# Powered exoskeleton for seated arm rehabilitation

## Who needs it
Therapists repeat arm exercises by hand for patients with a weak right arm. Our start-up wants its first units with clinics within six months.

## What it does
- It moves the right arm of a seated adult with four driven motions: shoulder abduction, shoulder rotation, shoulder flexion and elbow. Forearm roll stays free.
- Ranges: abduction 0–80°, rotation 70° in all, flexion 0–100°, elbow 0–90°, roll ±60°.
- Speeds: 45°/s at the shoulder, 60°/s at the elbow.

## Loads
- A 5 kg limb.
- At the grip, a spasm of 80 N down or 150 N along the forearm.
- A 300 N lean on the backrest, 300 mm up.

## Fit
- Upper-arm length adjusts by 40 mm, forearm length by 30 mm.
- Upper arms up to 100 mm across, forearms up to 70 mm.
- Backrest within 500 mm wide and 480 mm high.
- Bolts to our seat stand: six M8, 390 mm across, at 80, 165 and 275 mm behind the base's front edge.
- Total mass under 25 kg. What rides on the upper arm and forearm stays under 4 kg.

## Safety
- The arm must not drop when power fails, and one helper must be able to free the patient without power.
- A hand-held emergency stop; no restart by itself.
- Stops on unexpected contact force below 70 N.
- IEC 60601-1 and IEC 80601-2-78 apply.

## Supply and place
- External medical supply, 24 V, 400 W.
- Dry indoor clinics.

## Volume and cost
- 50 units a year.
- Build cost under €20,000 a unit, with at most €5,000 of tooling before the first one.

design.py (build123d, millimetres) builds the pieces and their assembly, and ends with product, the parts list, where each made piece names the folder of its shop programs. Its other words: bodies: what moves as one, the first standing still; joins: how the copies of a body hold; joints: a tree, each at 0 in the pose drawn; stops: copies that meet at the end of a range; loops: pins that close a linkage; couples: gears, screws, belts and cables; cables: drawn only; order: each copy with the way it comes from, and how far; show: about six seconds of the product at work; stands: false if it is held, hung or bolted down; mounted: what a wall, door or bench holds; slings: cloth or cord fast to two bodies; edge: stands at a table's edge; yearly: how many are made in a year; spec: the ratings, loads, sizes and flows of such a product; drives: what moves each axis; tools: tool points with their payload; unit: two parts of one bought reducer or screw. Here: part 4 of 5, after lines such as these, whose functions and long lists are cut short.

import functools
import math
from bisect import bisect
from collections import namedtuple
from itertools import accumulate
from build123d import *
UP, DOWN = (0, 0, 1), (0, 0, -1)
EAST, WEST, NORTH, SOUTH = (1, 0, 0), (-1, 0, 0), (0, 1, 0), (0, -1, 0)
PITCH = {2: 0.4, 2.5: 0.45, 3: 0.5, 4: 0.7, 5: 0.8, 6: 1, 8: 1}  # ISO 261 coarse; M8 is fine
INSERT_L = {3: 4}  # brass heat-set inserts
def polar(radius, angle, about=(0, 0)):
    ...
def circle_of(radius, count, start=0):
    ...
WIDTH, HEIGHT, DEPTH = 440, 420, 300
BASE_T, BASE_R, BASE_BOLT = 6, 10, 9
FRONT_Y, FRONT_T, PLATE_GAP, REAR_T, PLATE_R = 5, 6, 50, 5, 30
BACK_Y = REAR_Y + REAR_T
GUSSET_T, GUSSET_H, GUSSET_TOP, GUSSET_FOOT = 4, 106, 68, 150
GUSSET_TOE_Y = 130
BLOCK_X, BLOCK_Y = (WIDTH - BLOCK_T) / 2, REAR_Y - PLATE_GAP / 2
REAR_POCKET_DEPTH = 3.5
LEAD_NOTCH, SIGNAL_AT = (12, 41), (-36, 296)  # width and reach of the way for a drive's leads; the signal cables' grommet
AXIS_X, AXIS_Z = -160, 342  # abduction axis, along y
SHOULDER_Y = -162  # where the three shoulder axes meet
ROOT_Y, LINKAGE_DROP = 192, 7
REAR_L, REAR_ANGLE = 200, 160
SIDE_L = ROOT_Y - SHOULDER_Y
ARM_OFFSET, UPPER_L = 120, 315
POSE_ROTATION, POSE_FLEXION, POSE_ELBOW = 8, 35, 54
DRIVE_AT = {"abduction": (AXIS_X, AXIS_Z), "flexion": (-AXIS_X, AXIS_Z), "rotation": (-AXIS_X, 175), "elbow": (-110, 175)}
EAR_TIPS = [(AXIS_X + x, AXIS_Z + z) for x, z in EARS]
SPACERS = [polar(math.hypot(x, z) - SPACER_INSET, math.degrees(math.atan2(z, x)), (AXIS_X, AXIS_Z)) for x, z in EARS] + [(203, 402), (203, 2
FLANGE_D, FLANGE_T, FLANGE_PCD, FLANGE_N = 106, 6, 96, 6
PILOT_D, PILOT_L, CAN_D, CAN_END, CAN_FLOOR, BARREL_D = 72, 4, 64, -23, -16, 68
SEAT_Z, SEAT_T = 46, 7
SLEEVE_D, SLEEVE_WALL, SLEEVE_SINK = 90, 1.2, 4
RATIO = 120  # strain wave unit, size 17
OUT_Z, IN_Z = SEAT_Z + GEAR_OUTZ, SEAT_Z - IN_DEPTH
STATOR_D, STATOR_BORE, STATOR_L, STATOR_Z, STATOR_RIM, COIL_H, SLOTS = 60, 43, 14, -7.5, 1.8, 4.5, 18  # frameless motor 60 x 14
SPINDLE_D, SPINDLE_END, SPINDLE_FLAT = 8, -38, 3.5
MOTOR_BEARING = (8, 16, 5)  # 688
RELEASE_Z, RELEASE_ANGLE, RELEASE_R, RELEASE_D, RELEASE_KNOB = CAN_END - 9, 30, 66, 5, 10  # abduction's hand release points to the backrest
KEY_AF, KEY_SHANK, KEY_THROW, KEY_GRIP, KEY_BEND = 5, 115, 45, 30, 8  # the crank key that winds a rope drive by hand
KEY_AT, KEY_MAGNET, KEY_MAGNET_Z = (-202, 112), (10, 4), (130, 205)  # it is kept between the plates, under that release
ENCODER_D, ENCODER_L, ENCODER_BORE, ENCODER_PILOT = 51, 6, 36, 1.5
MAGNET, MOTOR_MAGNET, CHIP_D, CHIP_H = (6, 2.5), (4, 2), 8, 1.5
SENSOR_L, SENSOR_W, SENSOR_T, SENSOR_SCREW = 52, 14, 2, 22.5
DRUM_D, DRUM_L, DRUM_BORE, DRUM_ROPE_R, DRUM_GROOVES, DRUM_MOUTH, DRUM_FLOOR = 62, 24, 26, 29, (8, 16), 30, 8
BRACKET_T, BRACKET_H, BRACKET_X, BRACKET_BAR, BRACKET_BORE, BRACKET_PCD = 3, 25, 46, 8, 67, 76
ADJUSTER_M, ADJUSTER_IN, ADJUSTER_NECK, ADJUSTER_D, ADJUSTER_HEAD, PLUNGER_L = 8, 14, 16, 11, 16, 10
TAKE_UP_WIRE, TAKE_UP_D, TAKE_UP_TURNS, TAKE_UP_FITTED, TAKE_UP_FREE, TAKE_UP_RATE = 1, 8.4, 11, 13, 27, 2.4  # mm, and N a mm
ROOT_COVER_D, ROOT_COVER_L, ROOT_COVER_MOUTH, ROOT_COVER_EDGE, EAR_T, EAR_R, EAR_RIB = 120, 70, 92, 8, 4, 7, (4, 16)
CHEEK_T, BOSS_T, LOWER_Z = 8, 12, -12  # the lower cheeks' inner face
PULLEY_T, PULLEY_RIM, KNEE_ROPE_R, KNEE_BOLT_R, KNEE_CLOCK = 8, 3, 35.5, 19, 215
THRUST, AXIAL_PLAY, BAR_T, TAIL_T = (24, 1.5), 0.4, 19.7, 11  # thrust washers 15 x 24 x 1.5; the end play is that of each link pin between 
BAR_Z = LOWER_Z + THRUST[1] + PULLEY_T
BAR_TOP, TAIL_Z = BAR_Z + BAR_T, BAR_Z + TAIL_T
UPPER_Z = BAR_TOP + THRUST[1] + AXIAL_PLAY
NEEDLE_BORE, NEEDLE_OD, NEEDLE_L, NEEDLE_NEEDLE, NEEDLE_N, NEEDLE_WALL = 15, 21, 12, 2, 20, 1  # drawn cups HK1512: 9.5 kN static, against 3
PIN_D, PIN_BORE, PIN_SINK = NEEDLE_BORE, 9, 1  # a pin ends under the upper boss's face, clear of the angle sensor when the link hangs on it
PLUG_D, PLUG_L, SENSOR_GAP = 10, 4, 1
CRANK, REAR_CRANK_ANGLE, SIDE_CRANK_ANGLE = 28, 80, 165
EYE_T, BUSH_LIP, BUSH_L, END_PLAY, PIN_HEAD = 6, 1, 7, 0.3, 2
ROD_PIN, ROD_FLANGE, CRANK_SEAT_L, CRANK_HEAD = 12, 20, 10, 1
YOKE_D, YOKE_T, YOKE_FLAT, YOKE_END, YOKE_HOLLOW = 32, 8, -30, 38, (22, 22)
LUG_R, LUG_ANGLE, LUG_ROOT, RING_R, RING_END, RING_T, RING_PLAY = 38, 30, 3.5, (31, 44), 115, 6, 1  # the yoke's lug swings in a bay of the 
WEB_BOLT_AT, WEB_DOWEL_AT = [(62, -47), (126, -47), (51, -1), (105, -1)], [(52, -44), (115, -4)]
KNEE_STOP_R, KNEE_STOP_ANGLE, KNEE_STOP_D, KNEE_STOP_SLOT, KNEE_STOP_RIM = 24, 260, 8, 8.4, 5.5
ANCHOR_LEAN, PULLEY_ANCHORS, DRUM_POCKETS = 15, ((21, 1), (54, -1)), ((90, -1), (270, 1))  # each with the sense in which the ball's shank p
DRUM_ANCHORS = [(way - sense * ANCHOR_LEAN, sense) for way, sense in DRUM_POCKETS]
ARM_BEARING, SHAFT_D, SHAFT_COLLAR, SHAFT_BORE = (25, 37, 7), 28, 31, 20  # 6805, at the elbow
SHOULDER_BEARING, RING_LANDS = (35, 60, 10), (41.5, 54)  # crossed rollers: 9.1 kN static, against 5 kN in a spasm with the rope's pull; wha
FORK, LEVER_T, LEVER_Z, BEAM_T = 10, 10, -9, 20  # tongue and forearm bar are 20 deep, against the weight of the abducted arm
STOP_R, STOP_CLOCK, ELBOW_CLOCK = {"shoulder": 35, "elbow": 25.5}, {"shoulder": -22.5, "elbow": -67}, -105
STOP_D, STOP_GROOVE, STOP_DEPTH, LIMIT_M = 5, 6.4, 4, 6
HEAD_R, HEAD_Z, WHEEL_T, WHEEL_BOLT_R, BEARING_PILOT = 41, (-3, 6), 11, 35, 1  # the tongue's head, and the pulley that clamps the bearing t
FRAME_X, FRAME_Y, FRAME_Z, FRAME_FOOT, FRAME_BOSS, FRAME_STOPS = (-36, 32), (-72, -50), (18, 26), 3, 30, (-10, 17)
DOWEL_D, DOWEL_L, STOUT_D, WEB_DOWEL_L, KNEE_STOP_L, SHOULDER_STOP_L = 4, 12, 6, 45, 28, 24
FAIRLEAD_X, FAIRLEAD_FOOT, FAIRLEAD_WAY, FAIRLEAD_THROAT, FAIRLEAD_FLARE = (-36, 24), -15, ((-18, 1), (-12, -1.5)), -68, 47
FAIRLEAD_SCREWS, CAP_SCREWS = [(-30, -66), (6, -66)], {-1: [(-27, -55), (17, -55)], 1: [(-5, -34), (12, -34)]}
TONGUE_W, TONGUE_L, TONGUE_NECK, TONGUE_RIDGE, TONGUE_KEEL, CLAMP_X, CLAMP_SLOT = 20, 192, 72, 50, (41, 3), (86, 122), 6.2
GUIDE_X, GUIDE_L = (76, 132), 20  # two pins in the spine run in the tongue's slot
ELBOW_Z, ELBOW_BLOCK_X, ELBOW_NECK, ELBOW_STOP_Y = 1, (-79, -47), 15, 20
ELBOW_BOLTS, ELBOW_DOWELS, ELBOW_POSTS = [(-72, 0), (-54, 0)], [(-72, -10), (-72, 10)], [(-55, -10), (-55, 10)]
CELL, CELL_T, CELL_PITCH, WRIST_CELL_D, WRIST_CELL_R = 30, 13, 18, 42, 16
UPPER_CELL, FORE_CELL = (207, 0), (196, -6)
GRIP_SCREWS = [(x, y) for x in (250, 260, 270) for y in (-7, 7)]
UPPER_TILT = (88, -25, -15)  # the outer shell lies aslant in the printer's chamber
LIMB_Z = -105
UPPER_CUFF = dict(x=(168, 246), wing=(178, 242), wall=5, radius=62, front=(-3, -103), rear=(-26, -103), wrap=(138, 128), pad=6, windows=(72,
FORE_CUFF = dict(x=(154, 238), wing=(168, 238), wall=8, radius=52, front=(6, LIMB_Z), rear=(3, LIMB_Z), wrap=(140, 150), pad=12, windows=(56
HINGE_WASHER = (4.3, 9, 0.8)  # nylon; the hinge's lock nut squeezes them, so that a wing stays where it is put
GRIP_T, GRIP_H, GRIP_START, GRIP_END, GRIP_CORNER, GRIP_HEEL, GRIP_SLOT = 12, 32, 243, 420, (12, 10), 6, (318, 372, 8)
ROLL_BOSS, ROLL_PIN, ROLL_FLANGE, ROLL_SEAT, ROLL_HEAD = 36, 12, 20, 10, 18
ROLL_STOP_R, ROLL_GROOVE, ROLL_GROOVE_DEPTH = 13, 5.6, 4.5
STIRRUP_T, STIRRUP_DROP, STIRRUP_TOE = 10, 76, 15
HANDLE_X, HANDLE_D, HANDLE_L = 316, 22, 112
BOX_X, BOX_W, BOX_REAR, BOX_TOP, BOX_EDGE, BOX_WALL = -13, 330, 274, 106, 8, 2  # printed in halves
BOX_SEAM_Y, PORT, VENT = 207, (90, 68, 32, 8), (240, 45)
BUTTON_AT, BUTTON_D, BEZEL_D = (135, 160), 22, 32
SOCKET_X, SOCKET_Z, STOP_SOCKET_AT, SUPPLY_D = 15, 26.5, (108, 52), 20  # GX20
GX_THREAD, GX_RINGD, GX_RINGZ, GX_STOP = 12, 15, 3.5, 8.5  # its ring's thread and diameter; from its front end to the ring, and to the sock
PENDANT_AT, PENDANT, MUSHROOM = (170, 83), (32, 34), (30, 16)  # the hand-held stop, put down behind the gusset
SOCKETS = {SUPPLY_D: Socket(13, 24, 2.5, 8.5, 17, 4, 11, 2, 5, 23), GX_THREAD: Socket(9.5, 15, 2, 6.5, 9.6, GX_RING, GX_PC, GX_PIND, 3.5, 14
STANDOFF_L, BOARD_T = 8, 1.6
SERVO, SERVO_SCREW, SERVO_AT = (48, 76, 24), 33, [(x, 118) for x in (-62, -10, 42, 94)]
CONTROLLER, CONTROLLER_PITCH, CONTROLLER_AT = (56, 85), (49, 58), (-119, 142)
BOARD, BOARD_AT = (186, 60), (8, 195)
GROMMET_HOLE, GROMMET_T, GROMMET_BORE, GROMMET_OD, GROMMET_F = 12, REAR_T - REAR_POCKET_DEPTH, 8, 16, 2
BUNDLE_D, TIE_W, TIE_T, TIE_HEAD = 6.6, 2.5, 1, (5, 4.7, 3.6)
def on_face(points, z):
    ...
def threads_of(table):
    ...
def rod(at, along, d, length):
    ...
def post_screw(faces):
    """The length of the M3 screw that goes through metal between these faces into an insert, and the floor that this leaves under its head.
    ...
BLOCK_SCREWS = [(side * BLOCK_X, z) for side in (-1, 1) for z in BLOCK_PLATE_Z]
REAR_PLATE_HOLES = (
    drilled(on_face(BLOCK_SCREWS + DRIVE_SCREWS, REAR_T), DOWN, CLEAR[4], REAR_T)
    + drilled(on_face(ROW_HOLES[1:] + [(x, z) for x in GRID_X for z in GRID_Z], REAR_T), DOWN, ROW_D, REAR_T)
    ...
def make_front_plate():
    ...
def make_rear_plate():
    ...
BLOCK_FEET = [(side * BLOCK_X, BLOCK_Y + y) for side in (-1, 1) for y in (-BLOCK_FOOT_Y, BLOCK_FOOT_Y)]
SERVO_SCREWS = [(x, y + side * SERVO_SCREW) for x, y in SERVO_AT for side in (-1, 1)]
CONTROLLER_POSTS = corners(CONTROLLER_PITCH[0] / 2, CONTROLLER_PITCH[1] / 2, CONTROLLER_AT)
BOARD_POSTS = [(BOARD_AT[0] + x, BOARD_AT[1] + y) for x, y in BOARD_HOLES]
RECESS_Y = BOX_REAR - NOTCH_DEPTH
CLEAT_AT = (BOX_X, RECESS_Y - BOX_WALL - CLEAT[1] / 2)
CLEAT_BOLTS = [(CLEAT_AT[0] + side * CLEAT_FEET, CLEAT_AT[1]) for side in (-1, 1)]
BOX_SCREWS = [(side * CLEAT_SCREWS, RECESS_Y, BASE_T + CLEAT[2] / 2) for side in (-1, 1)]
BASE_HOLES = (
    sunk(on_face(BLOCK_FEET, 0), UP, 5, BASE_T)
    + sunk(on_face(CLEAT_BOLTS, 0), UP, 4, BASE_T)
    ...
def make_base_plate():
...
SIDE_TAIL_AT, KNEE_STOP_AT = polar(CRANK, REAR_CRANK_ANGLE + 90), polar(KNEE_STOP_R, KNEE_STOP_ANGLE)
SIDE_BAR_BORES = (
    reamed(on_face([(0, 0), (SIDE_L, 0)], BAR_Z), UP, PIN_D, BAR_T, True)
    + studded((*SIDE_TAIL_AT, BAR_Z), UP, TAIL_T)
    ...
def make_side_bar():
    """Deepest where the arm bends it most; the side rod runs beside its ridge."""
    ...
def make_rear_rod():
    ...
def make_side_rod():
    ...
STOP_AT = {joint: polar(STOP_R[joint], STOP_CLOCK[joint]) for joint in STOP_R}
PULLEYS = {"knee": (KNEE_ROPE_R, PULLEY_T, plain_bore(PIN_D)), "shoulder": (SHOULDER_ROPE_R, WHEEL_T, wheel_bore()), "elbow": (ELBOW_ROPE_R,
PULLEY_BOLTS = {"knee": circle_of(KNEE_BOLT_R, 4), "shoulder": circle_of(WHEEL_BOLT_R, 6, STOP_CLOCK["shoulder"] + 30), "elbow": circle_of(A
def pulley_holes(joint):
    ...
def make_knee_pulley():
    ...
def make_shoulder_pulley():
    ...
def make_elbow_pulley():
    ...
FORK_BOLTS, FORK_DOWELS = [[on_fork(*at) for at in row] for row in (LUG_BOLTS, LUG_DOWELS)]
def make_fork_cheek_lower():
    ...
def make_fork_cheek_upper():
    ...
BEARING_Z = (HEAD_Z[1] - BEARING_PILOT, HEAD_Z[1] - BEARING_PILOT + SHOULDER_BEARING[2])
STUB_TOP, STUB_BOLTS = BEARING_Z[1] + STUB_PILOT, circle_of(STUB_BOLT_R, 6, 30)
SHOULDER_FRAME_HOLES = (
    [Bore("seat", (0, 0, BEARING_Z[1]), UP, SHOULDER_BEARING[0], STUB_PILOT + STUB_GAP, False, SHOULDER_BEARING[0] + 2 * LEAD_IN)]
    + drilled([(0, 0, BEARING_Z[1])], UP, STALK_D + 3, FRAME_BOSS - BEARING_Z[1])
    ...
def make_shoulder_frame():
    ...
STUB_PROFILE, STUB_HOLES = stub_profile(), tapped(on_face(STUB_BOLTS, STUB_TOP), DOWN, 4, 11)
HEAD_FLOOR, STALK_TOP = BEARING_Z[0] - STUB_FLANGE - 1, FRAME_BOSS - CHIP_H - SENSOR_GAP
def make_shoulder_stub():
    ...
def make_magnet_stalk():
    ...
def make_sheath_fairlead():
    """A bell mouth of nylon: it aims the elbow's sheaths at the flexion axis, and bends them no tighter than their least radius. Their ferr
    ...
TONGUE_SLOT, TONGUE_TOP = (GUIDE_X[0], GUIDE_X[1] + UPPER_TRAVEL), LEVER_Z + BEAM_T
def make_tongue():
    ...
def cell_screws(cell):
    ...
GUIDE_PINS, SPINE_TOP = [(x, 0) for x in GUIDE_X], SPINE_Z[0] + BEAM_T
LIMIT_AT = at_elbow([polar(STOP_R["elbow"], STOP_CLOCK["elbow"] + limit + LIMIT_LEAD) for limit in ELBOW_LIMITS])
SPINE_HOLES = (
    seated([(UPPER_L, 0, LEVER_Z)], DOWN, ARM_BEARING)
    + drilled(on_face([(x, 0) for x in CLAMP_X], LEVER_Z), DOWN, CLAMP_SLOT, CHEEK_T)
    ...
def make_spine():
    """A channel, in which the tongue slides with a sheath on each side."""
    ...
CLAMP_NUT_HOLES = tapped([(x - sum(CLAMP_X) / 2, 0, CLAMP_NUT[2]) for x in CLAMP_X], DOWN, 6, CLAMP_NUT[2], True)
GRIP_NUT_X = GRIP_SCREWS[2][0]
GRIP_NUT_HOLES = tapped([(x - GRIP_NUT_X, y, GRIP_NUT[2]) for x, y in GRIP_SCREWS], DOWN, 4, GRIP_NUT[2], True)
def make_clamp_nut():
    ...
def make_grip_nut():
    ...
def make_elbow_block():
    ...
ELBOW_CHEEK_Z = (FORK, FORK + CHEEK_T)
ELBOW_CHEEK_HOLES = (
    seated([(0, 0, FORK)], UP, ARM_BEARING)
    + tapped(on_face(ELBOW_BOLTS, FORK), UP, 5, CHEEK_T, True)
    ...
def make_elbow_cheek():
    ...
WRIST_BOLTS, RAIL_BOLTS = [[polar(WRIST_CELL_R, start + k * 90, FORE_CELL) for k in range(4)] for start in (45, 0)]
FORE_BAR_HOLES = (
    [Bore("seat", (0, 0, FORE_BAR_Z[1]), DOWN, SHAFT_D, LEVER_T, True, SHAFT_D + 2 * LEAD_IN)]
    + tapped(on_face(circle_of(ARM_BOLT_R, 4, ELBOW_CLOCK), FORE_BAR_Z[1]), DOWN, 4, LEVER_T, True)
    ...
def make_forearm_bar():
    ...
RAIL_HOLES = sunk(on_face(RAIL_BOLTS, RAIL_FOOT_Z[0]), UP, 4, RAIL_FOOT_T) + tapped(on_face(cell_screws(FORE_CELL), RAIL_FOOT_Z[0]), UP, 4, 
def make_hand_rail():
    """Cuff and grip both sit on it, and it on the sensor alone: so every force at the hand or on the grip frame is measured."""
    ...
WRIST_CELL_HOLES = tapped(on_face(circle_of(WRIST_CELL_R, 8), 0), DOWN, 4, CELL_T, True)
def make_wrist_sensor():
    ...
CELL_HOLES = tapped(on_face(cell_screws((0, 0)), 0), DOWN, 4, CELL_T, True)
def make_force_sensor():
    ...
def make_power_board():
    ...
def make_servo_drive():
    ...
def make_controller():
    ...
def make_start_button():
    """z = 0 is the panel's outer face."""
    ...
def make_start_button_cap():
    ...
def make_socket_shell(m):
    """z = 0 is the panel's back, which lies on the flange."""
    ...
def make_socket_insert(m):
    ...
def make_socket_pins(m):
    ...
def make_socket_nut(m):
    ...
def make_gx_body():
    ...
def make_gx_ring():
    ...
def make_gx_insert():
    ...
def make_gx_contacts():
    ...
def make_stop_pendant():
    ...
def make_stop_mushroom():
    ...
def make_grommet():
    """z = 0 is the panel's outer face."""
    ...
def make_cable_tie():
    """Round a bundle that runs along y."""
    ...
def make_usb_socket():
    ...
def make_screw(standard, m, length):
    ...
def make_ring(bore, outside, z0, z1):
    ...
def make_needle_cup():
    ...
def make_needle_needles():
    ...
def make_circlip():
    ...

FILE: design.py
def make_bush(bore, flange):
    """The flange stands on z = 0."""
    inside, outside, tip = bore / 2, bore / 2 + BUSH_LIP, BUSH_LIP - BUSH_L
    with BuildPart() as bush:
        add(turned([(inside, tip), (outside - 0.22, tip), (outside, tip + 0.6), (outside, 0), (flange / 2, 0), (flange / 2, BUSH_LIP), (inside, BUSH_LIP)]))
        fillet(bush.edges().filter_by(GeomType.CIRCLE).group_by(Axis.Z)[-1].sort_by(SortBy.RADIUS)[0], 0.9 * BUSH_LIP)
        with Locations((0, -flange / 2, 0)):
            Box(0.2, flange, 3 * BUSH_L, mode=Mode.SUBTRACT)  # the joint of the rolled strip
    return bush.part


def make_nut(m, across, high):
    with BuildPart() as nut:
        with BuildSketch():
            RegularPolygon(across / 2, 6, major_radius=False)
            Circle(m / 2, mode=Mode.SUBTRACT)
        extrude(amount=high)
    return nut.part


def make_standoff():
    with BuildPart() as standoff:
        add(make_nut(3, 5.5, STANDOFF_L))
        add(rod((0, 0, -5), UP, 3, 7))
    return standoff.part


# Where the links stand
DRIVES = {joint: Plane((x, BACK_Y, z), x_dir=WEST, z_dir=NORTH).location for joint, (x, z) in DRIVE_AT.items()}
ROOT = Pos(AXIS_X, ROOT_Y, AXIS_Z - LINKAGE_DROP)
KNEE = ROOT * Pos(*polar(REAR_L, REAR_ANGLE))
REAR, SIDE = ROOT * Rot(0, 0, REAR_ANGLE), KNEE * Rot(0, 0, -90)
FRONT = KNEE * Pos(0, -SIDE_L) * Rot(0, 0, POSE_ROTATION)
REAR_ROD = ROOT * Pos(*REAR_CRANK_AT, TAIL_Z) * Rot(0, 0, REAR_ANGLE)
SIDE_ROD = KNEE * Pos(*polar(CRANK, SIDE_CRANK_ANGLE), UPPER_Z) * Rot(0, 0, -90) * Rot(180, 0, 0)
SHOULDER = Pos(AXIS_X, SHOULDER_Y, AXIS_Z) * Rot(0, 0, POSE_ROTATION) * Plane((-ARM_OFFSET, 0, 0), x_dir=DOWN, z_dir=WEST).location
UPPER = SHOULDER * Rot(0, 0, POSE_FLEXION)
ELBOW_FORK = UPPER * Pos(UPPER_L, 0, ELBOW_Z)
FORE = UPPER * Pos(UPPER_L, 0) * Rot(0, 0, POSE_ELBOW)
KNEE_PULLEY = SIDE * Pos(0, 0, BAR_Z) * Rot(0, 0, KNEE_CLOCK + 90) * Rot(180, 0, 0)
SHOULDER_PULLEY, ELBOW_PULLEY = UPPER * Pos(0, 0, HEAD_Z[1]), FORE * Pos(0, 0, FORE_BAR_Z[1]) * Rot(0, 0, ELBOW_CLOCK)
WORLD, BOX = Location(), Pos(BOX_X, 0)


def spot(frame, at=(0, 0, 0)):
    return [round(v, 3) for v in (frame * Pos(*at)).position]


def heading(frame, along=UP):
    return [round(v, 6) for v in (frame * Pos(*along)).position - frame.position]


def facing(frame, spots, along=UP):
    """Places at these spots, with their z pointing along."""
    return [frame * Plane(at, z_dir=along).location for at in spots]


# The pieces
ALUMINIUM, HARD_ALUMINIUM, STAINLESS = "aluminium 6061-T6", "aluminium 7075-T6", "stainless steel 304"
BLACK, CLEAR_ANODISED, WHITE = "#17171a anodised", "aluminium", "#f0f0f2 paint"
pieces, makers = {}, {}


def made(maker, material, finish, holes=()):
    folder = maker.__name__.removeprefix("make_")
    name = folder.replace("_", " ").capitalize()
    makers[name], pieces[name] = maker, {"folder": folder, "material": material, "finish": finish, **({"threads": threads_of(holes)} if threads_of(holes) else {})}


def bought(name, maker, sold_as, **more):
    makers[name], pieces[name] = maker, {"bought": sold_as, **more}


def thread(male, d, pitch, z0, z1):
    return [{"male": male, "d": d, "pitch": pitch, "from": [0, 0, z0], "to": [0, 0, z1]}]


made(make_front_plate, "phenolic laminate", "#17171a plastic")
for maker, holes in (
    (make_base_plate, BASE_HOLES), (make_rear_plate, REAR_PLATE_HOLES), (make_gusset, ()), (make_corner_block, CORNER_BLOCK_HOLES), (make_plate_spacer, SPACER_HOLES), (make_box_cleat, CLEAT_HOLES),
    (make_stop_ring, ()), (make_knee_pulley, ()), (make_shoulder_pulley, pulley_holes("shoulder")), (make_elbow_pulley, ()), (make_shoulder_frame, SHOULDER_FRAME_HOLES), (make_hand_rail, RAIL_HOLES),
    (make_elbow_block, ()), (make_elbow_cheek, ELBOW_CHEEK_HOLES), (make_forearm_bar, FORE_BAR_HOLES),
):
    made(maker, ALUMINIUM, BLACK, holes)
for maker, holes in ((make_drive_housing, HOUSING_HOLES), (make_drive_sleeve, SLEEVE_HOLES), (make_drum, ()), (make_sheath_bracket, BRACKET_HOLES), (make_fork_cheek_lower, ()), (make_magnet_plug, ()), (make_magnet_stalk, ()), (make_pin_spacer, ())):
    made(maker, ALUMINIUM, CLEAR_ANODISED, holes)
for maker, holes in ((make_yoke, ()), (make_spine, SPINE_HOLES), (make_rear_cheek_lower, ()), (make_rear_cheek_upper, REAR_UPPER_HOLES), (make_rear_web, WEB_HOLES)):
    made(maker, HARD_ALUMINIUM, BLACK, holes)
for maker, holes in ((make_side_bar, SIDE_BAR_BORES), (make_fork_cheek_upper, ()), (make_tongue, ()), (make_shoulder_stub, STUB_HOLES), (make_rear_rod, ()), (make_side_rod, ()), (make_rotor_shaft, ())):
    made(maker, HARD_ALUMINIUM, CLEAR_ANODISED, holes)
for maker, holes in ((make_grip_nut, GRIP_NUT_HOLES), (make_clamp_nut, CLAMP_NUT_HOLES)):
    made(maker, STAINLESS, "stainless steel", holes)
for maker in (make_crank_pin, make_roll_pin):
    made(maker, "stainless steel 420", "stainless steel")
made(make_link_pin, "bearing steel 100Cr6", "ground steel")
made(make_arm_shaft, "stainless steel 303", "stainless steel")
for maker in (
    make_box_left, make_box_right, make_box_fin, make_root_cover, make_rear_shell_top, make_rear_shell_bottom, make_side_shell_top, make_side_shell_bottom, make_side_nose_top, make_side_nose_bottom,
    make_shoulder_cap_inner, make_shoulder_cap_outer, make_upper_shell_inner, make_upper_shell_outer, make_elbow_cover, make_forearm_shell_inner, make_forearm_shell_outer,
    make_upper_cuff, make_forearm_cuff, make_upper_wing, make_forearm_wing,
):
    made(maker, "PA12", WHITE)
for maker in (make_drive_cap, make_sheath_fairlead):
    made(maker, "PA12", "#242426 plastic")
made(make_grip_frame, ALUMINIUM, WHITE)
made(make_stirrup, ALUMINIUM, WHITE)
made(make_handle, ALUMINIUM, WHITE, HANDLE_HOLES)
for maker in (make_upper_pad, make_forearm_pad, make_upper_wing_pad, make_forearm_wing_pad):
    made(maker, "foam", "black foam")
made(make_power_board, "FR4", "green")

REDUCER = f"strain wave reducer, hollow unit 17, high-torque type, {RATIO} to 1, 51 N m mean, 70 N m peak, 112 N m momentary, 124 N m tilting, bore 19"
MOTOR = "frameless torque motor 60 x 14, bore 33, 0.65 N m at 12 A, Hall sensors"
BRAKE = "slim spring-applied brake with hand release, 0.6 N m, 24 V 7 W, bore 8, 48 x 14"
bought("Reducer housing", make_gear_housing, REDUCER, material="alloy steel", finish="grey steel", grams=680)
bought("Reducer output", make_gear_output, REDUCER, material="bearing steel", finish="bright steel", grams=200, threads=threads_of(OUTPUT_HOLES))
bought("Reducer input", make_gear_input_shaft, REDUCER, material="alloy steel", finish="bright steel", grams=120, threads=threads_of(INPUT_HOLES))
bought("Motor stator", make_motor_stator, MOTOR, material="laminated silicon steel", finish="steel", grams=107)
bought("Motor windings", make_motor_windings, MOTOR, material="copper, potted", finish="copper", grams=70)
bought("Motor rotor", make_motor_rotor, MOTOR, material="steel ring with neodymium magnets", finish="nickel", grams=69)
bought("Motor leads", make_motor_leads, MOTOR, material="copper wire in ptfe, glass-epoxy board", finish="green", grams=2.4)
bought("Brake body", make_brake_body, BRAKE, material="mild steel S235", finish="zinc steel", grams=105, threads=threads_of(RELEASE_HOLES))
bought("Brake disc", make_brake_disc, BRAKE, material="steel hub with linings", finish="black linings", grams=12)
bought("Brake lever", make_brake_lever, "hand-release lever for the brake, M4 x 42 with ball end", material="stainless steel", finish="stainless steel", grams=7, threads=thread(True, 4, 0.7, 0, -5))
bought("Crank key", make_crank_key, f"cranked hexagon key {KEY_AF} mm, shank {KEY_SHANK}, throw {KEY_THROW}", material="alloy steel", finish="blackened steel", grams=31)
bought("Motor encoder", make_motor_encoder, "on-axis magnetic encoder in a piloted housing, multi-turn absolute, 17 bit, 5 V 0.2 W", material="PBT", finish="black plastic", grams=14)
bought("Angle sensor", make_angle_sensor, "on-axis magnetic angle sensor, absolute, 14 bit, CAN, 5 V 0.1 W", material="FR4", finish="green", grams=4)
bought("Force sensor", make_force_sensor, "three-axis force sensor 30 x 30 x 13, 200 N, CAN, 5 V 0.2 W", material="aluminium", finish="grey steel", grams=32, threads=threads_of(CELL_HOLES))

bought("Wrist sensor", make_wrist_sensor, "six-axis force and torque sensor 42 x 13, 500 N, 20 N m, CAN, 5 V 0.4 W", material="aluminium", finish="grey steel", grams=55, threads=threads_of(WRIST_CELL_HOLES))
bought("Servo drive", make_servo_drive, "brushless servo drive 24 V, 15 A, 30 A peak, CAN, with brake output", material="aluminium", finish="#30343a paint", grams=85)
bought("Controller", make_controller, "single-board computer 85 x 56 with CAN, 5 V 6 W", material="FR4", finish="green", grams=55)
BUTTON = "momentary push button 22 mm, green, 24 V 3 A"
bought("Start button", make_start_button, BUTTON, material="stainless steel", finish="stainless steel", grams=28, threads=thread(True, BUTTON_D, 1, 0, -14))
bought("Start button cap", make_start_button_cap, BUTTON, material="PC", finish="#2f8a35 plastic", grams=3)
for name, m, rating, grams in (
    ("Supply socket", SUPPLY_D, "4 pins, 250 V, 10 A", (14.9, 2.4, 1.98, 2.4)),  # two pins to each pole
    ("Stop socket", GX_THREAD, "4 pins, 125 V, 5 A", (5.2, 0.6, 0.4, 1)),  # for the hand-held emergency stop
):
    sold_as = f"GX aviation connector, {m} mm panel socket, {rating}"
    bought(f"{name} shell", functools.partial(make_socket_shell, m), sold_as, material="zinc alloy, nickel plated", finish="nickel", grams=grams[0], threads=thread(True, m, 1, 0, SOCKETS[m].front))
    bought(f"{name} insert", functools.partial(make_socket_insert, m), sold_as, material="phenolic", finish="black plastic", grams=grams[1])
    bought(f"{name} pins", functools.partial(make_socket_pins, m), sold_as, material="brass, silver plated", finish="brass", grams=grams[2])
    bought(f"{name} nut", functools.partial(make_socket_nut, m), sold_as, material="brass, nickel plated", finish="nickel", grams=grams[3], threads=thread(False, m, 1, 2, 4))
PLUG, STOP = "GX aviation plug GX12-4, 4 contacts, 5 mm cable, 125 V, 5 A", "hand-held emergency stop, latching mushroom 30, two forced-opening contacts 24 V 1 A, 2 m lead"
bought("Stop plug", make_gx_body, PLUG, material="zinc alloy, nickel plated", finish="nickel", grams=7.9)
bought("Stop plug ring", make_gx_ring, PLUG, material="zinc alloy, nickel plated", finish="nickel", grams=3.6, threads=thread(False, GX_THREAD, 1, GX_RINGZ, GX_STOP + 1.6))
bought("Stop plug insert", make_gx_insert, PLUG, material="phenolic", finish="black plastic", grams=0.6)
bought("Stop plug contacts", make_gx_contacts, PLUG, material="brass, silver plated", finish="brass", grams=0.48)
bought("Stop pendant", make_stop_pendant, STOP, material="PA6", finish="yellow plastic", grams=32)
bought("Stop mushroom", make_stop_mushroom, STOP, material="PC", finish="red plastic", grams=6)
bought("Grommet", make_grommet, "rubber grommet for a 12 mm hole, 12 x 8, 1.5 mm panel", material="rubber", finish="black rubber", grams=0.91, flexible=True)
bought("Cable tie", make_cable_tie, "cable tie 2.5 x 100, nylon, 80 N", material="pa66", finish="black nylon", grams=0.3, flexible=True)
bought("USB socket", make_usb_socket, "twin USB-A panel socket with lead", material="ABS", finish="black plastic", grams=8)
bought("Button nut", functools.partial(make_nut, BUTTON_D, 25, 3), f"panel nut M{BUTTON_D}x1", material="brass", finish="nickel", grams=4, threads=thread(False, BUTTON_D, 1, 0, 3))
ADJUSTER = f"spring-loaded Bowden barrel adjuster M8 x 1, {TAKE_UP_RATE * (TAKE_UP_FREE - TAKE_UP_FITTED):.0f} N, takes up {PLUNGER_L}"
bought("Barrel adjuster", make_barrel_adjuster, ADJUSTER, material="stainless steel", finish="stainless steel", grams=11, threads=thread(True, ADJUSTER_M, PITCH[ADJUSTER_M], ADJUSTER_NECK, -ADJUSTER_IN))
bought("Adjuster plunger", make_adjuster_plunger, ADJUSTER, material="stainless steel", finish="stainless steel", grams=7.5)
bought("Adjuster spring", make_adjuster_spring, ADJUSTER, material="stainless spring steel 301", finish="stainless steel", grams=1.6)
bought("Lock nut", functools.partial(make_nut, ADJUSTER_M, 13, 4), "ISO4035 M8x1")
bought("Rope ball", make_rope_ball, "swaged ball and shank end MS20664C4 for 1/8 inch rope", material="stainless steel", finish="stainless steel", grams=1.6)
bought("Hinge nut", functools.partial(make_nut, 4, 7, 5), "ISO10511 M4")
bought("Hinge washer", functools.partial(make_ring, *HINGE_WASHER[:2], 0, HINGE_WASHER[2]), "NYLON M4")
NEEDLE_BEARING = "drawn cup needle bearing HK1512, 15 x 21 x 12"
bought("Needle cup", make_needle_cup, NEEDLE_BEARING, material="case-hardened sheet steel", finish="bright steel", grams=6.05)
bought("Needles", make_needle_needles, NEEDLE_BEARING, material="bearing steel 100Cr6 needles in a steel cage", finish="bright steel", grams=4.95)
bought("Thrust washer", functools.partial(make_ring, PIN_D + 0.2, THRUST[0], 0, THRUST[1]), "polymer thrust washer 15 x 24 x 1.5", material="PA6 with solid lubricant", finish="dark grey plastic", grams=0.6)
bought("Circlip", make_circlip, "shaft circlip DIN 471 12 x 1, groove 11.5 x 1.1", material="spring steel", finish="blackened spring steel", grams=0.5, flexible=True)
bought("Standoff", make_standoff, "hexagon standoff M3 x 8, male and female", material="brass", finish="brass", grams=1.5, threads=thread(True, 3, 0.5, 0, -5) + thread(False, 3, 0.5, STANDOFF_L, 2))
for name, bore, flange in (("Rod bush", ROD_PIN, ROD_FLANGE), ("Roll bush", ROLL_PIN, ROLL_FLANGE)):
    bought(name, functools.partial(make_bush, bore, flange), f"flanged composite bush {bore} x {bore + 2 * BUSH_LIP} x {BUSH_L}, flange {flange}", material="mild steel strip with sintered bronze and PTFE lining", finish="tin-plated steel", grams=3)
bought("Upper strap", make_upper_strap, "hook-and-loop cuff strap 40 x 300", material="fabric", finish="black fabric", grams=14)
bought("Forearm strap", make_forearm_strap, "hook-and-loop cuff strap 40 x 220", material="fabric", finish="black fabric", grams=10)
for name, (d, t) in (("Joint magnet", MAGNET), ("Motor magnet", MOTOR_MAGNET), ("Key magnet", KEY_MAGNET)):
    bought(name, functools.partial(make_ring, 0, d, 0, t), f"MAGNET {d}x{t}")
DOWELS = {"Shoulder stop pin": (STOP_D, SHOULDER_STOP_L), "Web dowel": (STOUT_D, WEB_DOWEL_L), "Elbow dowel": (DOWEL_D, DOWEL_L + 2 * FORK), "Stop pin": (STOP_D, LEVER_T + STOP_DEPTH), "Knee stop pin": (KNEE_STOP_D, KNEE_STOP_L), "Guide pin": (STOUT_D, GUIDE_L)}
for name, (d, length) in DOWELS.items():
    bought(name, functools.partial(make_ring, 0, d + 0.008, 0, length), f"hardened dowel pin {d} m6 x {length}, steel, ISO 8734", material="hardened steel, 60 HRC", finish="ground steel", grams=round(0.00617 * d * d * length, 1))
for m, length in INSERT_L.items():
    bought(f"Insert M{m}", functools.partial(make_ring, m, m + 1, -length, 0), f"INSERT M{m}x{length}")
BEARINGS = {"688": MOTOR_BEARING, "6805": ARM_BEARING}
for number, (bore, outside, width) in BEARINGS.items():
    race = 0.32 * (outside - bore)
    bought(f"Bearing {number} inner", functools.partial(make_ring, bore, bore + race, 0, width), f"BEARING {number}")
    bought(f"Bearing {number} outer", functools.partial(make_ring, bore + race + 0.1, outside, 0, width), f"BEARING {number}")
CROSSED_ROLLERS = "crossed roller bearing CRBH 3510 A UU, 35 x 60 x 10, sealed, 7.9 kN, 9.1 kN static"
for ring, (bore, outside), grams in (("inner", (SHOULDER_BEARING[0], sum(SHOULDER_BEARING[:2]) / 2), 55), ("outer", (sum(SHOULDER_BEARING[:2]) / 2 + 0.06, SHOULDER_BEARING[1]), 75)):
    bought(f"Shoulder bearing {ring}", functools.partial(make_ring, bore, outside, *BEARING_Z), CROSSED_ROLLERS, material="bearing steel", finish="bright steel", grams=grams)

# Putting it together: each call adds copies to a body, and a step to a list
places, bodies, joins = {}, {"frame": []}, []


def copy_of(name, body, place):
    places.setdefault(name, []).append(place * Rot(*UPPER_TILT).inverse() if name == "Upper shell outer" else place)
    bodies.setdefault(body, []).append(copy := f"{name}-{len(places[name])}")
    return copy


def step(steps, names, way, travel):
    steps.append({"put": names, **({"from": list(way), "travel": travel} if steps else {})})


def put(steps, body, name, where, way=UP, travel=80, join=None):
    """One copy, or a list of them. way is in the first place's own axes; join is (copy, how)."""
    several = where if isinstance(where, list) else [where]
    names = [copy_of(name, body, place) for place in several]
    step(steps, names, heading(several[0], way), travel)
    joins.extend([copy, *join] for copy in names if join)
    return names if isinstance(where, list) else names[0]


def put_unit(steps, parts, place, way=UP, travel=80):
    names = [copy_of(name, body, place) for name, body in parts]
    step(steps, names, heading(place, way), travel)
    return names


def put_group(steps, name, inner, way, travel):
    steps += [{"group": name, "steps": inner}, {"put": ["@" + name], "from": list(way), "travel": travel}]


def screws(steps, body, standard, m, length, frame, spots, along):
    """All but those of the covers and the two length clamps go in with medium threadlocker."""
    name = {"ISO4762": "Cap screw", "ISO7380": "Button screw", "ISO10642": "Countersunk screw"}[standard] + f" M{m}x{length}"
    bought(name, functools.partial(make_screw, standard, m, length), f"{standard} M{m}x{length}", finish="blackened steel")
    return put(steps, body, name, facing(frame, spots, along), travel=length + 30)


def bearing(steps, number, seat, body, turning, frame, at, along):
    """Pressed into the copy named seat, whose mouth at this spot opens along."""
    place = facing(frame, [at], along)[0] * Pos(0, 0, -BEARINGS[number][2])
    outer, inner = put_unit(steps, [(f"Bearing {number} outer", body), (f"Bearing {number} inner", turning)], place)
    joins.append([outer, seat, "press"])
    return inner


def dowels(steps, body, seat, frame, spots, along, name="Dowel"):
    length = DOWELS[name][1]
    put(steps, body, name, [place * Pos(0, 0, -length / 2) for place in facing(frame, spots, along)], travel=length + 8, join=(seat, "press"))


def inserts(steps, body, seat, m, frame, spots, along):
    put(steps, body, f"Insert M{m}", facing(frame, spots, along), travel=20, join=(seat, "press"))  # melted in


def needle_bearings(steps, body, seat, frame, spots, along):
    """Pressed into the cheek from its outer face, which opens along at these spots."""
    for place in facing(frame, spots, along):
        cup, _ = put_unit(steps, [("Needle cup", body), ("Needles", body)], place * Pos(0, 0, -NEEDLE_L), travel=30)
        joins.append([cup, seat, "press"])


def thrust_washers(steps, body, frame, spots, way):
    put(steps, body, "Thrust washer", facing(frame, spots), way, 30)


def circlips(steps, body, frame, spots):
    put(steps, body, "Circlip", facing(frame, on_face(spots, CIRCLIP_Z)), travel=6)


def angle_sensor(steps, body, frame):
    put(steps, body, "Angle sensor", frame, travel=30)
    screws(steps, body, "ISO7380", 3, 8, frame, on_face(SENSOR_SCREWS, SENSOR_T), UP)


def rope_end(steps, body, wheel, rope_r, angle, sense, z):
    """A rope's ball and shank, dropped into its wheel from the rim."""
    place = wheel * Plane((*polar(rope_r, angle), z), z_dir=(*polar(sense, angle + 90), 0)).location
    step(steps, [copy_of("Rope ball", body, place)], heading(wheel, (*polar(1, angle + sense * ANCHOR_LEAN), 0)), 20)


def drive_unit(steps, joint):
    frame, rotor, output = DRIVES[joint], f"{joint} rotor", "yoke" if joint == "abduction" else f"{joint} drum"
    unit, gear, spindle = [], [], []
    housing = put(unit, "frame", "Drive housing", frame)
    motor = frame * Pos(0, 0, STATOR_Z + STATOR_L) * Rot(0, 0, 90 + 180 / SLOTS) * Rot(180, 0, 0)  # with its leads toward the cap
    stator, *_ = put_unit(unit, [(f"Motor {part}", "frame") for part in ("stator", "windings", "leads")], motor, DOWN)
    shaft = put(spindle, rotor, "Rotor shaft", frame)
    magnets = put(spindle, rotor, "Motor rotor", motor, UP, 60, (shaft, "glue"))
    _, ring = put_unit(spindle, [("Bearing 688 outer", "frame"), ("Bearing 688 inner", rotor)], frame * Pos(0, 0, CAN_FLOOR - MOTOR_BEARING[2]), DOWN, 30)
    put(spindle, rotor, "Motor magnet", frame * Pos(0, 0, SPINDLE_END), DOWN, 20, (shaft, "glue"))
    _, out, into = put_unit(gear, [("Reducer housing", "frame"), ("Reducer output", output), ("Reducer input", rotor)], frame * Pos(0, 0, SEAT_Z))
    put_group(gear, f"{joint} spindle", spindle, heading(frame, DOWN), 30)
    screws(gear, rotor, "ISO4762", 3, 20, frame, on_face(IN_SCREWS, HUB_Z), DOWN)
    put_group(unit, f"{joint} gear", gear, heading(frame), 100)
    put(unit, "frame", "Drive sleeve", frame)
    screws(unit, "frame", "ISO4762", 3, 20, frame, on_face(GEAR_SCREWS, SLEEVE_TOP - SLEEVE_SINK), UP)
    _, disc = put_unit(unit, [("Brake body", "frame"), ("Brake disc", rotor)], frame, DOWN, 40)
    put(unit, "frame", "Motor encoder", frame, DOWN, 20)
    screws(unit, "frame", "ISO7380", 3, 25, frame, on_face(BRAKE_SCREWS, BRAKE_END - ENCODER_L), DOWN)
    put(unit, "frame", "Drive cap", frame, DOWN, 50)
    for side in (-1, 1):
        screws(unit, "frame", "ISO7380", 3, 6, frame, [(side * CAP_R, 0, CAN_SCREW_Z)], (side, 0, 0))
    joins.extend([[stator, housing, "glue"], [ring, shaft, "press"], [disc, shaft, "glue"]])
    drum, face = None, frame * Pos(0, 0, SLEEVE_TOP)
    if joint == "abduction":
        put(unit, "frame", "Stop ring", face, travel=20)
        screws(unit, "frame", "ISO10642", 4, 12, face, on_face(BRACKET_SPOTS, RING_T), UP)
    else:
        drum = put(unit, output, "Drum", frame * Pos(0, 0, OUT_Z), travel=20)
        screws(unit, output, "ISO4762", 3, 12, frame, on_face(DRUM_SCREWS, OUT_Z + DRUM_FLOOR), UP)
        for anchor, z in zip(DRUM_ANCHORS, DRUM_GROOVES):  # the ropes come made to length and proof-loaded, with their sheaths and adjusters on them
            rope_end(unit, output, frame * Pos(0, 0, OUT_Z), DRUM_ROPE_R, *anchor, z)
        put(unit, "frame", "Sheath bracket", face, travel=40)
        screws(unit, "frame", "ISO7380", 4, 10, face, on_face(BRACKET_SPOTS, BRACKET_T), UP)
        for k, place in enumerate(facing(face, ADJUSTER_SPOTS, EAST)):
            adjuster = []
            put_unit(adjuster, [(name, "frame") for name in ("Barrel adjuster", "Adjuster spring", "Adjuster plunger")], place)
            put(adjuster, "frame", "Lock nut", place, DOWN, 20)
            put_group(unit, f"{joint} adjuster {k + 1}", adjuster, heading(place), 30)
    put_group(steps, f"{joint} drive", unit, NORTH, 80)  # its leads lie in the plate's notch
    screws(steps, "frame", "ISO4762", 4, 10, frame, on_face(circle_of(FLANGE_PCD / 2, FLANGE_N, 30), -REAR_T), DOWN)
    if not drum:
        put(steps, "frame", "Brake lever", facing(frame, [RELEASE_AT], (*polar(1, RELEASE_ANGLE), 0)), travel=25)
    return {"by": [stator, magnets], "gear": [into, out], "drum": drum}


SIGNAL_MOUTH = Plane((SIGNAL_AT[0], BACK_Y, SIGNAL_AT[1]), x_dir=WEST, z_dir=NORTH).location


def backrest(steps):
    put(steps, "frame", "Base plate", WORLD)
    put(steps, "frame", "Corner block", [Pos(side * BLOCK_X, BLOCK_Y, BASE_T) for side in (-1, 1)], travel=20)
    screws(steps, "frame", "ISO10642", 5, 16, WORLD, on_face(BLOCK_FEET, 0), DOWN)
    put(steps, "frame", "Box cleat", Pos(*CLEAT_AT, BASE_T), travel=20)
    screws(steps, "frame", "ISO10642", 4, 12, WORLD, on_face(CLEAT_BOLTS, 0), DOWN)
    back, front = Plane.XZ.offset(-BACK_Y).location, Plane.XZ.offset(-FRONT_Y - FRONT_T).location
    put(steps, "frame", "Rear plate", back, NORTH, 30)
    screws(steps, "frame", "ISO7380", 4, 14, back, on_face(BLOCK_SCREWS, 0), DOWN)
    put(steps, "frame", "Grommet", SIGNAL_MOUTH, travel=20)
    floor = REAR_T - REAR_POCKET_DEPTH
    magnets = put(steps, "frame", "Key magnet", facing(back, [(KEY_AT[0], z, floor) for z in KEY_MAGNET_Z]), travel=20, join=("Rear plate-1", "glue"))
    units = {joint: drive_unit(steps, joint) for joint in DRIVES}
    put(steps, "frame", "Plate spacer", facing(back, on_face(SPACERS, REAR_T)), travel=20)
    screws(steps, "frame", "ISO10642", 6, 20, back, on_face(SPACERS, 0), DOWN)
    put(steps, "frame", "Root cover", DRIVES["abduction"], travel=90)
    screws(steps, "frame", "ISO7380", 3, 8, back, on_face(EAR_TIPS, -EAR_T), DOWN)
    tie = SIGNAL_MOUTH * Pos(0, 0, -GROMMET_T - GROMMET_F - TIE_HEAD[1] / 2) * Rot(90, 0, 0)
    steps.append({"put": [copy_of("Cable tie", "frame", tie)], "in_place": "tied"})  # on the signal cables, against a pull
    put(steps, "frame", "Front plate", front, travel=20)
    screws(steps, "frame", "ISO10642", 4, 14, front, on_face(BLOCK_SCREWS + SPACERS, FRONT_T), UP)
    for x, out, face in ((WIDTH / 2, UP, GUSSET_T), (-WIDTH / 2 - GUSSET_T, DOWN, 0)):
        side = Plane.YZ.offset(x).location
        put(steps, "frame", "Gusset", side, out, 20)
        screws(steps, "frame", "ISO7380", 5, 16, side, on_face(GUSSET_SCREWS, face), out)
        screws(steps, "frame", "ISO7380", 3, 12, side, [(GUSSET_TOE_Y, BASE_T / 2, face)], out)
    key = put(steps, "frame", "Crank key", Pos(KEY_AT[0], BACK_Y - floor - KEY_MAGNET[1] - KEY_AF / 2, KEY_AT[1]), WEST)
    joins.extend([key, magnet, "magnet"] for magnet in magnets)
    return units


BOARD_Z = BASE_T + STANDOFF_L
SUPPLY_MOUTH = facing(BOX, [(SOCKET_X, RECESS_Y - BOX_WALL, SOCKET_Z)], NORTH)[0]
STOP_MOUTH = facing(BOX, [(BOX_W / 2 - BOX_WALL, *STOP_SOCKET_AT)], EAST)[0]


def control_box(steps):
    put(steps, "frame", "Servo drive", facing(WORLD, on_face(SERVO_AT, BASE_T)), travel=40)
    screws(steps, "frame", "ISO7380", 3, 8, WORLD, on_face(SERVO_SCREWS, BASE_T + 3), UP)
    put(steps, "frame", "Standoff", facing(WORLD, on_face(CONTROLLER_POSTS + BOARD_POSTS, BASE_T)), travel=20)
    put(steps, "frame", "Controller", Pos(*CONTROLLER_AT, BOARD_Z), travel=30)
    put(steps, "frame", "Power board", Pos(*BOARD_AT, BOARD_Z), travel=30)
    screws(steps, "frame", "ISO7380", 3, 6, WORLD, on_face(CONTROLLER_POSTS + BOARD_POSTS, BOARD_Z + BOARD_T), UP)
    box, right = [], []
    halves = [put(box, "frame", "Box left", BOX), put(right, "frame", "Box right", BOX)]
    for socket, place in (("Supply socket", SUPPLY_MOUTH), ("Stop socket", STOP_MOUTH)):
        case, insert, _ = put_unit(box, [(f"{socket} {part}", "frame") for part in ("shell", "insert", "pins")], place, DOWN, 30)
        joins.append([insert, case, "glue"])  # fixed in its shell as sold
        put(box, "frame", f"{socket} nut", place * Pos(0, 0, BOX_WALL - 2), travel=40)
    place = BOX * Pos(*BUTTON_AT, BOX_TOP)
    put_unit(box, [("Start button", "frame"), ("Start button cap", "frame")], place, travel=40)
    put(box, "frame", "Button nut", place * Pos(0, 0, -BOX_WALL - 3), DOWN, 40)
    put(right, "frame", "USB socket", BOX * Plane((-BOX_W / 2, *PORT[:2]), x_dir=NORTH, z_dir=WEST).location, DOWN, 30, (halves[1], "glue"))
    put_group(box, "right half of the box", right, WEST, 30)
    fin = put(box, "frame", "Box fin", BOX * Pos(0, BACK_Y, BOX_TOP) * Rot(0, 0, 90), travel=20, join=(halves[0], "glue"))
    joins.extend([[fin, halves[1], "glue"], [*halves, "glue"]])
    put_group(steps, "box", box, NORTH, 240)  # its four leads are long enough to be plugged in while it stands behind the boards
    screws(steps, "frame", "ISO7380", 3, 8, BOX, BOX_SCREWS, NORTH)
    put_unit(steps, [(f"Stop plug{part}", "frame") for part in ("", " ring", " insert", " contacts")], STOP_MOUTH * Pos(0, 0, SOCKETS[GX_THREAD].front - GX_STOP), travel=12)
    pendant = [copy_of(name, "frame", Pos(*PENDANT_AT, BASE_T)) for name in ("Stop pendant", "Stop mushroom")]
    steps.append({"put": pendant, "path": [[0, 0, 58], [0, DEPTH, 0]]})  # over its plug, under the drive
    joins.append([pendant[0], "Base plate-1", "rests"])


def tie_rod(steps, body, name, frame, length, way):
    rod_steps = []
    copy = put(rod_steps, body, name, frame)
    put(rod_steps, body, "Rod bush", facing(frame, [(0, 0, BUSH_LIP), (length, 0, BUSH_LIP)], DOWN), UP, 20, (copy, "press"))
    put_group(steps, body, rod_steps, way, 40)


def linkage(steps):
    """Pins, cups and bushes are pressed on the bench; on the machine the links slide together by hand, and come apart again."""
    face, root = DRIVES["abduction"] * Pos(0, 0, OUT_Z), []
    yoke = put(root, "yoke", "Yoke", face)
    pin = put(root, "yoke", "Link pin", ROOT, join=(yoke, "press"))
    plug = put(root, "yoke", "Magnet plug", ROOT * Pos(0, 0, MAGNET_PLUG_Z), travel=20, join=(pin, "glue"))
    put(root, "yoke", "Joint magnet", ROOT * Pos(0, 0, MAGNET_PLUG_Z + PLUG_L - MAGNET[1]), travel=20, join=(plug, "glue"))
    put(root, "yoke", "Crank pin", REAR_ROD, DOWN, 30, (yoke, "press"))
    put_group(steps, "yoke", root, NORTH, 30)
    for hand in (-1, 1):  # set in from the side; the driver passes the pin
        row = screws([], "yoke", "ISO4762", 3, 12, face, on_face([at for at in DRUM_SCREWS if at[0] * hand > 0], YOKE_T), UP)
        steps.append({"put": row, "path": [heading(face, (0, 0, 20)), heading(face, (70 * hand, 0, 0))]})
    put(steps, "yoke", "Pin spacer", ROOT * Pos(0, 0, BAR_Z - PULLEY_T), DOWN, 30)
    thrust_washers(steps, "yoke", ROOT, [(0, 0, LOWER_Z)], DOWN)
    lower, wall, side, upper, fork, roof = [], [], [], [], [], []
    cheek = put(lower, "rear link", "Rear cheek lower", REAR)
    needle_bearings(lower, "rear link", cheek, REAR, on_face(REAR_PIVOTS, LOWER_BOSS_Z), DOWN)
    web = put(wall, "rear link", "Rear web", REAR)
    dowels(wall, "rear link", web, REAR, on_face(WEB_DOWEL_AT, (LOWER_Z + UPPER_Z) / 2), UP, "Web dowel")
    put_group(lower, "web", wall, UP, 20)
    screws(lower, "rear link", "ISO10642", 5, 16, REAR, on_face(WEB_BOLT_AT, LOWER_CHEEK_Z[0]), DOWN)
    put_group(steps, "lower cheek", lower, DOWN, 60)
    bar = put(side, "side link", "Side bar", SIDE)
    put(side, "side link", "Link pin", [SIDE * Pos(x, 0) for x in (0, SIDE_L)], join=(bar, "press"))
    put(side, "side link", "Crank pin", REAR_ROD * Pos(REAR_L, 0), DOWN, 30, (bar, "press"))
    put(side, "side link", "Knee pulley", KNEE_PULLEY, travel=30)
    screws(side, "side link", "ISO10642", 4, 14, KNEE_PULLEY, on_face(PULLEY_BOLTS["knee"], PULLEY_T), UP)
    put(side, "side link", "Knee stop pin", SIDE * Pos(*KNEE_STOP_AT, TAIL_Z - KNEE_STOP_L), travel=36, join=(bar, "press"))
    thrust_washers(side, "side link", SIDE, [(0, 0, LOWER_Z)], DOWN)
    put_group(steps, "side link", side, UP, 70)
    tie_rod(steps, "rear rod", "Rear rod", REAR_ROD, REAR_L, UP)
    for body, frame, crank in (("yoke", ROOT, 0), ("side link", KNEE, REAR_L)):
        circlips(steps, body, REAR_ROD, [(crank, 0)])
        thrust_washers(steps, body, frame, [(0, 0, BAR_TOP)], UP)
    cheek = put(upper, "rear link", "Rear cheek upper", REAR)
    needle_bearings(upper, "rear link", cheek, REAR, on_face(REAR_PIVOTS, UPPER_BOSS_Z), UP)
    put(upper, "rear link", "Crank pin", SIDE_ROD, DOWN, 30, (cheek, "press"))
    tie_rod(upper, "side rod", "Side rod", SIDE_ROD, SIDE_L, DOWN)
    circlips(upper, "rear link", SIDE_ROD, [(0, 0)])
    angle_sensor(upper, "rear link", REAR * Pos(0, 0, UPPER_BOSS_Z))
    put_group(steps, "upper cheek", upper, UP, 40)
    screws(steps, "rear link", "ISO10642", 5, 16, REAR, on_face(WEB_BOLT_AT, UPPER_CHEEK_Z[1]), UP)
    put(steps, "side link", "Pin spacer", FRONT * Pos(0, 0, BAR_Z - PULLEY_T), DOWN, 30)
    for z, way in ((LOWER_Z, DOWN), (BAR_TOP, UP)):
        thrust_washers(steps, "side link", FRONT, [(0, 0, z)], way)
    frame = put(fork, "shoulder", "Shoulder frame", SHOULDER)
    dowels(fork, "shoulder", frame, FRONT, on_face(FORK_DOWELS, (LOWER_Z + UPPER_Z) / 2), UP, "Web dowel")
    floor = []
    needle_bearings(floor, "shoulder", put(floor, "shoulder", "Fork cheek lower", FRONT), FRONT, [(0, 0, LOWER_BOSS_Z)], DOWN)
    put_group(fork, "fork floor", floor, DOWN, 30)
    screws(fork, "shoulder", "ISO10642", 5, 16, FRONT, on_face(FORK_BOLTS, LOWER_CHEEK_Z[0]), DOWN)
    put_group(steps, "shoulder", fork, DOWN, 80)
    cheek = put(roof, "shoulder", "Fork cheek upper", FRONT)
    needle_bearings(roof, "shoulder", cheek, FRONT, [(0, 0, UPPER_BOSS_Z)], UP)
    put(roof, "shoulder", "Crank pin", SIDE_ROD * Pos(SIDE_L, 0), DOWN, 30, (cheek, "press"))
    put_group(steps, "fork roof", roof, UP, 40)
    screws(steps, "shoulder", "ISO10642", 5, 16, FRONT, on_face(FORK_BOLTS, UPPER_CHEEK_Z[1]), UP)
    circlips(steps, "shoulder", SIDE_ROD, [(SIDE_L, 0)])

def shoulder_joint(steps):
    """Pulley, bearing, stub and tongue go together on the bench; the stub is then screwed to the frame."""
    wheel, tongue, inward = [], [], heading(UPPER, DOWN)
    pulley = put(wheel, "tongue", "Shoulder pulley", SHOULDER_PULLEY)
    outer, inner = put_unit(wheel, [("Shoulder bearing outer", "tongue"), ("Shoulder bearing inner", "shoulder")], SHOULDER, DOWN, 20)
    joins.append([outer, pulley, "press"])
    put(wheel, "shoulder", "Shoulder stub", SHOULDER, DOWN, 30, (inner, "press"))
    put(wheel, "tongue", "Shoulder stop pin", UPPER * Pos(*STOP_AT["shoulder"], HEAD_Z[0]), UP, 30, (pulley, "press"))
    bar = put(tongue, "tongue", "Tongue", UPPER)
    stalk = put(tongue, "tongue", "Magnet stalk", UPPER, travel=20, join=(bar, "press"))
    put(tongue, "tongue", "Joint magnet", UPPER * Pos(0, 0, STALK_TOP - MAGNET[1]), travel=20, join=(stalk, "glue"))
    put_group(wheel, "tongue", tongue, inward, 40)
    screws(wheel, "tongue", "ISO10642", 4, 16, UPPER, on_face(PULLEY_BOLTS["shoulder"], HEAD_Z[0]), DOWN)
    put_group(steps, "shoulder joint", wheel, inward, 50)
    screws(steps, "shoulder", "ISO10642", 4, 20, SHOULDER, on_face(STUB_BOLTS, FRAME_BOSS), UP)
    angle_sensor(steps, "shoulder", SHOULDER * Pos(0, 0, FRAME_BOSS))
    guide = []
    inserts(guide, "shoulder", put(guide, "shoulder", "Sheath fairlead", SHOULDER), 3, SHOULDER, on_face(CAP_SCREWS[-1], FAIRLEAD_FOOT), DOWN)
    put_group(steps, "fairlead", guide, inward, 30)
    screws(steps, "shoulder", "ISO4762", 3, 25, SHOULDER, on_face(FAIRLEAD_SCREWS, FAIRLEAD_FOOT), DOWN)


def forearm():
    """The bar with its pulley, shaft and stop pin, and the hand rail on its sensor."""
    steps, middle = [], FORE * Pos(0, 0, ELBOW_Z)
    bar = put(steps, "forearm", "Forearm bar", FORE)
    put(steps, "forearm", "Elbow pulley", ELBOW_PULLEY, travel=20)
    shaft = put(steps, "forearm", "Arm shaft", middle, join=(bar, "press"))
    put(steps, "forearm", "Joint magnet", middle * Pos(0, 0, FORK + ARM_BEARING[2] - CHIP_H - MAGNET[1]), travel=20, join=(shaft, "glue"))
    screws(steps, "forearm", "ISO10642", 4, 16, ELBOW_PULLEY, on_face(PULLEY_BOLTS["elbow"], PULLEY_T), UP)
    pin = put(steps, "forearm", "Stop pin", middle * Pos(*STOP_AT["elbow"], LEVER_Z - STOP_DEPTH), DOWN, 30, (bar, "press"))
    put(steps, "forearm", "Wrist sensor", FORE * Pos(*FORE_CELL, FORE_BAR_Z[0]), DOWN, 20)
    screws(steps, "forearm", "ISO10642", 4, 16, FORE, on_face(WRIST_BOLTS, FORE_BAR_Z[1]), UP)
    put(steps, "forearm", "Hand rail", FORE, DOWN, 40)
    screws(steps, "forearm", "ISO10642", 4, 14, FORE, on_face(RAIL_BOLTS, RAIL_FOOT_Z[0]), DOWN)
    return steps, shaft, pin


def arm(steps):
    inward, outward = heading(UPPER, DOWN), heading(UPPER)
    spine, block, outer, hand = [], [], [], []
    bar = put(spine, "upper arm", "Spine", UPPER)
    ring = bearing(spine, "6805", bar, "upper arm", "forearm", ELBOW_FORK, (0, 0, -FORK), UP)
    guides = put(spine, "upper arm", "Guide pin", facing(UPPER, on_face(GUIDE_PINS, SPINE_Z[0])), travel=20, join=(bar, "press"))
    put(spine, "upper arm", "Force sensor", UPPER * Pos(*UPPER_CELL, SPINE_Z[0]), DOWN, 20)
    screws(spine, "upper arm", "ISO10642", 4, 14, UPPER, on_face(cell_screws(UPPER_CELL), SPINE_Z[1]), UP)
    limit = screws(spine, "upper arm", "ISO7380", LIMIT_M, CHEEK_T, UPPER, on_face(LIMIT_AT[-1:], SPINE_Z[0]), DOWN)
    dowels(block, "upper arm", put(block, "upper arm", "Elbow block", ELBOW_FORK), ELBOW_FORK, on_face(ELBOW_DOWELS, 0), UP, "Elbow dowel")
    put_group(spine, "elbow block", block, outward, 20)
    fore, shaft, pin = forearm()
    put_group(spine, "forearm", fore, outward, 50)
    cheek = put(outer, "upper arm", "Elbow cheek", ELBOW_FORK)
    joins.extend([copy, shaft, "press"] for copy in (ring, bearing(outer, "6805", cheek, "upper arm", "forearm", ELBOW_FORK, (0, 0, FORK), DOWN)))
    angle_sensor(outer, "upper arm", ELBOW_FORK * Pos(0, 0, ELBOW_CHEEK_Z[1]))
    put_group(spine, "elbow cheek", outer, outward, 30)
    screws(spine, "upper arm", "ISO10642", 5, 35, ELBOW_FORK, on_face(ELBOW_BOLTS, -FORK - CHEEK_T), DOWN)
    put_group(steps, "upper arm", spine, inward, 40)
    put(steps, "upper arm", "Clamp nut", UPPER * Pos(sum(CLAMP_X) / 2, 0, TONGUE_TOP), travel=20)
    screws(steps, "upper arm", "ISO7380", 6, 35, UPPER, [(x, 0, SPINE_Z[0]) for x in CLAMP_X], DOWN)
    frame = put(hand, "grip frame", "Grip frame", FORE)
    pivot = facing(FORE, [(STIRRUP_X, 0, LIMB_Z)], EAST)[0]
    for x, along in ((ROLL_X, WEST), (GRIP_END, EAST)):
        put(hand, "grip frame", "Roll bush", facing(FORE, [(x, 0, LIMB_Z)], along), travel=20, join=(frame, "press"))
    stop = put(hand, "grip frame", "Stop pin", facing(FORE, [(STIRRUP_X - STOP_DEPTH, 0, LIMB_Z + ROLL_STOP_R)], EAST)[0], travel=25, join=(frame, "press"))
    stirrup = []
    copy = put(stirrup, "handle", "Stirrup", FORE)
    put(stirrup, "handle", "Handle", facing(FORE, [(HANDLE_X, STIRRUP_FLOOR, LIMB_Z)], NORTH), travel=20)
    screws(stirrup, "handle", "ISO10642", 6, 20, FORE, [(HANDLE_X, -STIRRUP_DROP, LIMB_Z)], SOUTH)
    put_group(hand, "stirrup", stirrup, heading(FORE, WEST), 20)
    put(hand, "handle", "Roll pin", pivot, travel=30, join=(copy, "press"))
    put_group(steps, "grip", hand, inward, 30)
    put(steps, "grip frame", "Grip nut", FORE * Pos(GRIP_NUT_X, 0, FORE_BAR_Z[1]), travel=20)
    return guides, [pin, *limit], screws(steps, "grip frame", "ISO10642", 4, 30, FORE, on_face(GRIP_SCREWS, GRIP_Z), DOWN), stop


def hook_ropes(steps):
    for body, wheel, joint in (("side link", KNEE_PULLEY, "knee"), ("tongue", SHOULDER_PULLEY, "shoulder"), ("forearm", ELBOW_PULLEY, "elbow")):
        rope_r, thickness, _ = PULLEYS[joint]
        for anchor in PULLEY_ANCHORS:
            rope_end(steps, body, wheel, rope_r, *anchor, thickness / 2)


def shells(steps, body, names, frame, posts, noses=()):
    """Two halves, closed over the metal by screws from below or from the inner side. posts: (x, y, lower face, upper face)."""
    for k, (name, way) in enumerate(zip(names, (UP, DOWN, DOWN))):
        half = []
        copy = put(half, body, name, frame)
        if way == UP:
            inserts(half, body, copy, 3, frame, [(x, y, high) for x, y, low, high in posts], DOWN)
        if noses:
            put(half, body, noses[k], frame, EAST, 30, (copy, "glue"))
        if len(half) > 1:
            put_group(steps, name.lower(), half, heading(frame, way), 70)
        else:
            step(steps, [copy], heading(frame, way), 70)
    for faces in dict.fromkeys(post[2:] for post in posts):
        length, floor = post_screw(faces)
        screws(steps, body, "ISO4762", 3, length, frame, [(x, y, low - floor) for x, y, low, high in posts if (low, high) == faces], DOWN)


CUFFS = {"Upper": ("upper arm", UPPER, UPPER_CUFF, UPPER_CELL, SPINE_Z[0] - CELL_T, 10), "Forearm": ("forearm", FORE, FORE_CUFF, FORE_CELL, RAIL_FOOT_Z[0], 12)}
